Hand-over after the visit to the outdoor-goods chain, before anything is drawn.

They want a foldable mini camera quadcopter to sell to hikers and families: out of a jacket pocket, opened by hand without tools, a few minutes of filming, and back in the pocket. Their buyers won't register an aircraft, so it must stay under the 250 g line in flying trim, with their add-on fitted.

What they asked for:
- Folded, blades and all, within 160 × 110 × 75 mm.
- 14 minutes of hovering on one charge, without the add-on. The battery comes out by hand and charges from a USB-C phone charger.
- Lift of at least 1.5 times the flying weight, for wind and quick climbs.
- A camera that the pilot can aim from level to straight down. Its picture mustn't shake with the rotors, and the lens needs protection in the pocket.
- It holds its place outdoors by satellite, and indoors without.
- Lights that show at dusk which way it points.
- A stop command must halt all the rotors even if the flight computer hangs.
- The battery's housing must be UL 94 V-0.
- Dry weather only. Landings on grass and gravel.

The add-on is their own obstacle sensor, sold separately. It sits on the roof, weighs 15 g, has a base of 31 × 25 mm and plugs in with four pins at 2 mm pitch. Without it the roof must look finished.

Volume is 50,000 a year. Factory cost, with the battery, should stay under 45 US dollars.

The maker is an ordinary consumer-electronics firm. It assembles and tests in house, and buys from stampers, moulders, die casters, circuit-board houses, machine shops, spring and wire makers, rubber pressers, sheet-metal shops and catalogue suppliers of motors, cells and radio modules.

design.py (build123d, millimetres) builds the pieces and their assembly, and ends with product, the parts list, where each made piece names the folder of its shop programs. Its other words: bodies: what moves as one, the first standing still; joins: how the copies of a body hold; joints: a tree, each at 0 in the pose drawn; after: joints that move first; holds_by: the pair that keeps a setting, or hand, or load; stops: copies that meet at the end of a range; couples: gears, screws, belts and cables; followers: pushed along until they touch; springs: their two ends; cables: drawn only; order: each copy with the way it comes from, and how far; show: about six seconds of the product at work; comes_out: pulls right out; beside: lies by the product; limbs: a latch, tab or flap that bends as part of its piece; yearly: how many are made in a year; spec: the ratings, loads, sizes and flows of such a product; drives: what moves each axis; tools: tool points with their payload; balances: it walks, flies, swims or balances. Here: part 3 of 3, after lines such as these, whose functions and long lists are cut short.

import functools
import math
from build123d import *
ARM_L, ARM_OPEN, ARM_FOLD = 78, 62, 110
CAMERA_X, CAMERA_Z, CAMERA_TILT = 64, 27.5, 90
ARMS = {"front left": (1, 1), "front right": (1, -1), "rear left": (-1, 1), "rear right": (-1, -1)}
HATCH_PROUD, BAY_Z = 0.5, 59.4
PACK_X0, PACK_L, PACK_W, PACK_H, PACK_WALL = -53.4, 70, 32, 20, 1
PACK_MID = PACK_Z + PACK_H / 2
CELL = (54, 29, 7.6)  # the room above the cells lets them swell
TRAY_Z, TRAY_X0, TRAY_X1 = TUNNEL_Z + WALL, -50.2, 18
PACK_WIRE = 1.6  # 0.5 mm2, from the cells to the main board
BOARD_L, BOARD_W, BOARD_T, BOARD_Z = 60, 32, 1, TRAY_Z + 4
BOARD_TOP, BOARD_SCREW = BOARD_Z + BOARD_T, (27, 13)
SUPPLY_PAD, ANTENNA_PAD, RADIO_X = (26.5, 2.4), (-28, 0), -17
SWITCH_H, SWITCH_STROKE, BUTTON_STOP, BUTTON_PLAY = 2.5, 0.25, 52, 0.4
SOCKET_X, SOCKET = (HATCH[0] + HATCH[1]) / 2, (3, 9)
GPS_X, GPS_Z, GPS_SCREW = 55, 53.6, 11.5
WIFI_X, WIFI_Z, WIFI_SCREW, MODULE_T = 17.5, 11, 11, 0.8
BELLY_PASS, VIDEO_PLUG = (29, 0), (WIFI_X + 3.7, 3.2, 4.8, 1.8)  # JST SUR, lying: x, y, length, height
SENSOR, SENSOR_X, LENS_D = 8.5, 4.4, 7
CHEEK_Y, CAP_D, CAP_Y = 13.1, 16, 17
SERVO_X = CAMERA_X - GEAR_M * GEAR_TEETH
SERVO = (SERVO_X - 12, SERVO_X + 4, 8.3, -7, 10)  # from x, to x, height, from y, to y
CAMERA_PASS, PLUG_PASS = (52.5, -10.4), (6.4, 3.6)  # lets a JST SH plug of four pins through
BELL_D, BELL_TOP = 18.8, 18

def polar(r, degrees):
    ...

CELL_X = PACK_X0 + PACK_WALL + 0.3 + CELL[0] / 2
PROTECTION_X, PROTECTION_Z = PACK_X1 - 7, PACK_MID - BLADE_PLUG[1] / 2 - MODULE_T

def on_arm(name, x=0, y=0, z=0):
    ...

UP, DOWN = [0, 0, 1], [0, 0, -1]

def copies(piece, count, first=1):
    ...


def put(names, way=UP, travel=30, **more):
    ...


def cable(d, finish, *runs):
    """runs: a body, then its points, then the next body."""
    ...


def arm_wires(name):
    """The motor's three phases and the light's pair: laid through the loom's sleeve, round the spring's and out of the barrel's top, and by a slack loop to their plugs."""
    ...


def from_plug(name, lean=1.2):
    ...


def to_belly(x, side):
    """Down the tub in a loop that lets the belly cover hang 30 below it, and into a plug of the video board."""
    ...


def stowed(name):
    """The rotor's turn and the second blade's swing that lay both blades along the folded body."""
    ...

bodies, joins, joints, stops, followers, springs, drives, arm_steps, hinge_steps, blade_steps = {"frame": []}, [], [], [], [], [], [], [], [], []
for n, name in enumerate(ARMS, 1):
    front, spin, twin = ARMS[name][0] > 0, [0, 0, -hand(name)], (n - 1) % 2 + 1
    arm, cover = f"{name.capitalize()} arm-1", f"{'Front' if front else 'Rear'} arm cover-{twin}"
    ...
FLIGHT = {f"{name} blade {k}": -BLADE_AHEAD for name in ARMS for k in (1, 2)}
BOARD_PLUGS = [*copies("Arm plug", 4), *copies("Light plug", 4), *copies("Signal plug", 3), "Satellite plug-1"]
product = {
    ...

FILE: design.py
    # Rails. VBAT: the pack, 7.4 V (8.4 V charged), 3.9 A in hover and 10.5 A at most, through its 12 A protection board and fuse, the blade plug and two wires to J9.
    #   +5V: buck converter U8 on the main board, 0.7 A, switched by the power key and held on by the controller. +3V3: regulator U9, 0.1 A.
    # Motors: speed controllers U1 to U4, each with three half bridges of 5 A transistors (sensorless, so no encoders), through the 3 A arm plugs J1 to J4.
    #   1.35 A in hover. Each compares its own 20 milliohm shunt with a divider's 52 mV and chops at 2.5 A (2 A r.m.s. in a phase), in a throttle step as in a stall, which it ends after 0.2 s.
    #   A rotor coasts down to 4,000 rpm before its phases are shorted to brake it, with 2.2 A.
    # Arm lights J11 to J14: +5V and a switched return. Satellite module J5: +5V, ground, the receiver's serial pair and the compass's I2C pair.
    # Obstacle socket J6, tilt servo J7 and video board J8: +5V, ground and two signals each. Both cameras hang on the video board.
    # Control radio, under the main board: +3V3, ground, a serial pair to controller U5, and an output of its own to the stop transistor.
    # Stop: RUN is pulled low, and is high only while U5 drives it, through 1 kilohm; low, it resets U1 to U4 and opens every bridge. The power key and the control radio
    #   each short RUN through a transistor of their own, whatever U5 does; U5's watchdog lets it fall. The radio's processor reads the stop command itself,
    #   and holds RUN low until its power goes off. After a reset U1 to U4 wait for zero throttle.
    "cables": [
        *(wire for name in ARMS for wire in arm_wires(name)),
        *(cable(PACK_WIRE, colour, "frame", (TRAY_X1 + 2.2, y, PACK_MID), (TRAY_X1 + 3.5, y, PACK_MID), (SUPPLY_PAD[0], y, PACK_MID + 5.5), (SUPPLY_PAD[0], y, BOARD_Z))
          for colour, y in (("red", SUPPLY_PAD[1]), ("black", -SUPPLY_PAD[1]))),
        *(cable(PACK_WIRE, colour, "pack", (CELL_X + CELL[0] / 2, y, z), (CELL_X + CELL[0] / 2 + 2.4, y, z + 0.9), (PROTECTION_X - 3.6, y, PROTECTION_Z + MODULE_T))
          for colour, y, z in (("black", -1.5, PROTECTION_Z + 0.9), ("red", 0.5, PROTECTION_Z + 0.9), ("black", 2.5, PACK_MID), ("red", 4.5, PACK_MID))),
        # the roof's two leads are 100 long, so that it lies on its back beside the body to be plugged in; their slack is looped behind the button
        cable(1.5, "black", "frame", *from_plug("satellite", -1.2), (-7, 8, 53.5), (-15, 5, 54), (-17.5, -1, 54), (-13, -7, 54), (0, -7.8, 54.5), (16, -6, 54), (31, -4.5, 49), (42, -3, 50), (GPS_X - 6, -3, GPS_Z - 1.7)),
        cable(1.2, "black", "frame", *from_plug("obstacle", -1.2), (-16, 7, 50.5), (-25, 5, 50), (-30, 0, 50), (-27, -4.5, 49), (-20, -2, 48), (-11, 5, 47.5), (0, 7, 47.5), (13, 4.5, 48), (SOCKET_X - 1, 0.6, 51), (SOCKET_X, 0, BAY_Z - 4)),
        cable(1.2, "brown", "frame", *from_plug("servo"), (12, -7, 51), (24, -3.5, 47), (34, -5, 46.5), (43, -10.5, 47), (49.5, -10.8, 46), (CAMERA_PASS[0] - 0.9, CAMERA_PASS[1], 42.5), (CAMERA_PASS[0] - 0.9, CAMERA_PASS[1], 37),
              (SERVO_X + 0.5, -11, 32.5), (SERVO_X, -10, CAMERA_Z + 0.8), (SERVO_X, SERVO[3], CAMERA_Z)),
        cable(1.2, "black", "frame", *from_plug("video"), (4, -8, 49.5), (14, -4, 47), (26, -1.6, 46), (31.3, -1.5, 43.5), *to_belly(31.4, -1)),
        cable(1, "black", "camera", (CAMERA_X + SENSOR_X, -1, CAMERA_Z), (CAMERA_X + 1.2, -3, CAMERA_Z), (CAMERA_X, -7, CAMERA_Z), (CAMERA_X, 0.8 - CHEEK_Y, CAMERA_Z),
              "frame", *((CAMERA_X + polar(r, 150)[0], y, CAMERA_Z + polar(r, 150)[1]) for r, y in ((1.4, -14.5), (4, -14.6), (6, -12.6))),
              (56.8, -11.3, 33.6), (CAMERA_PASS[0] + 1.2, CAMERA_PASS[1], 37), (CAMERA_PASS[0] + 1, CAMERA_PASS[1] + 0.4, 43), (50, -4, 46.5), (38, 0, 45.5), (33.6, 0, 44), *to_belly(33, 1)),
        cable(0.8, "white", "frame", (*ANTENNA_PAD, BOARD_TOP), (ANTENNA_PAD[0] - 2.5, 0, BOARD_TOP + 3), (-40, 0, 46), (-45, 5, 46), (-45, 14, 46)),  # control antenna, a quarter wave with a free end
        cable(0.8, "grey", "frame", (WIFI_X + 8, 0, WIFI_Z + MODULE_T), (BELLY_PASS[0] - 1.6, 0, 13.4), (BELLY_PASS[0] - 1, 0, 17), (29, 5, 21.5), (31, 12.5, 26), (32, 14, 36)),  # video antenna, with a free end
    ],
    "order": [
        *arm_steps,
        {"group": "camera", "steps": [{"put": ["Camera front-1"]}, put("Camera module-1", [-1, 0, 0]), put("Camera back-1", [-1, 0, 0]), put("Tilt gear-2", [0, 1, 0])]},
        {"group": "servo", "steps": [{"put": ["Servo case-1", "Servo output-1"]}, put("Tilt gear-1", [0, 1, 0])]},
        {"group": "cheek", "steps": [{"put": ["Gear cheek-1"]}, put("Drag ring-1", [0, -1, 0])]},
        {"group": "mount", "steps": [{"put": ["Camera bracket-1"]}, put("@servo", [0, 1, 0]), put("@camera", [0, 1, 0], 35), put("@cheek", [0, 1, 0]), put(copies("Cheek screw", 3), [0, 1, 0]),
                                     put(copies("Damper", 4))]},
        {"group": "video", "steps": [{"put": ["Video board-1"]}, put("Flow camera-1", DOWN), put(copies("Video plug", 2))]},
        {"group": "belly", "steps": [{"put": ["Belly cover-1"]}, put("@video"), put(copies("Video board screw", 2))]},
        {"group": "board", "steps": [{"put": ["Main board-1"]}, put("Control radio-1", DOWN), put(BOARD_PLUGS), put(["Power switch-1", "Power switch key-1"])]},
        {"group": "roof", "steps": [{"put": ["Upper shell-1"]}, put("Obstacle socket-1"), put("Satellite module-1", DOWN), put(copies("Satellite screw", 2), DOWN), put("Power button-1", DOWN)]},
        {"group": "pack", "steps": [{"put": ["Pack case-1"]}, put("Cell-1"), put("Cell-2"), put("Protection board-1"), put("Pack lid-1")]},
        {"put": ["Lower shell-1"]}, *hinge_steps,
        put("Pack plug-1"), put("Tray-1", UP, 45), put(copies("Tray screw", 2)),
        # the mount's two plugs go up through the chin, and the dampers are drawn home by their tails
        put("@mount", DOWN, 45), put("@board"), put(copies("Board screw", 4)),
        # the camera's lead and the video lead go down through the floor and are plugged in before the belly cover is shut
        put("@belly", DOWN), put(copies("Belly screw", 4), DOWN),
        # the roof lies on its back, which keeps the button in; it is plugged in, and the rest is turned over into it
        put("@roof", UP, 50), put(copies("Shell screw", 4), DOWN), put("Bay hatch-1"),
        *blade_steps, put(copies("Foot", 4), DOWN), put("@pack", [-1, 0, 0], PACK_L + 5), put("Camera guard-1"),
    ],
    "show": [
        {"move": {"power button": SWITCH_STROKE}, "seconds": 0.2},
        {"move": {"power button": 0}, "light": True, "seconds": 0.2},
        {"move": {**FLIGHT, **{f"{name} rotor": 360 for name in ARMS}}, "seconds": 0.8},
        {"move": {"camera tilt": CAMERA_TILT, **{f"{name} rotor": 2520 for name in ARMS}}, "seconds": 3, "steady": True},
        {"move": {"camera tilt": 0, **{f"{name} blade 1": 0 for name in ARMS}, **{joint: value + 2880 * joint.endswith("rotor") for name in ARMS for joint, value in stowed(name).items()}}, "seconds": 1.2},
        {"move": {"rear left fold": ARM_FOLD, "rear right fold": ARM_FOLD}, "seconds": 0.7},
        {"move": {"front left fold": ARM_FOLD, "front right fold": ARM_FOLD}, "seconds": 0.7},  # folded, it settles 6 degrees forward onto its belly cover
    ],
    "spec": {"grams": 200, "volts": 7.4, "watts": 29, "run_hours": 0.24,
             "loads": [{"on": f"Motor bell-{n}", "newtons": 1.2, "way": UP, "at": on_arm(name, ARM_L, z=BELL_TOP)} for n, name in enumerate(ARMS, 1)]},
}
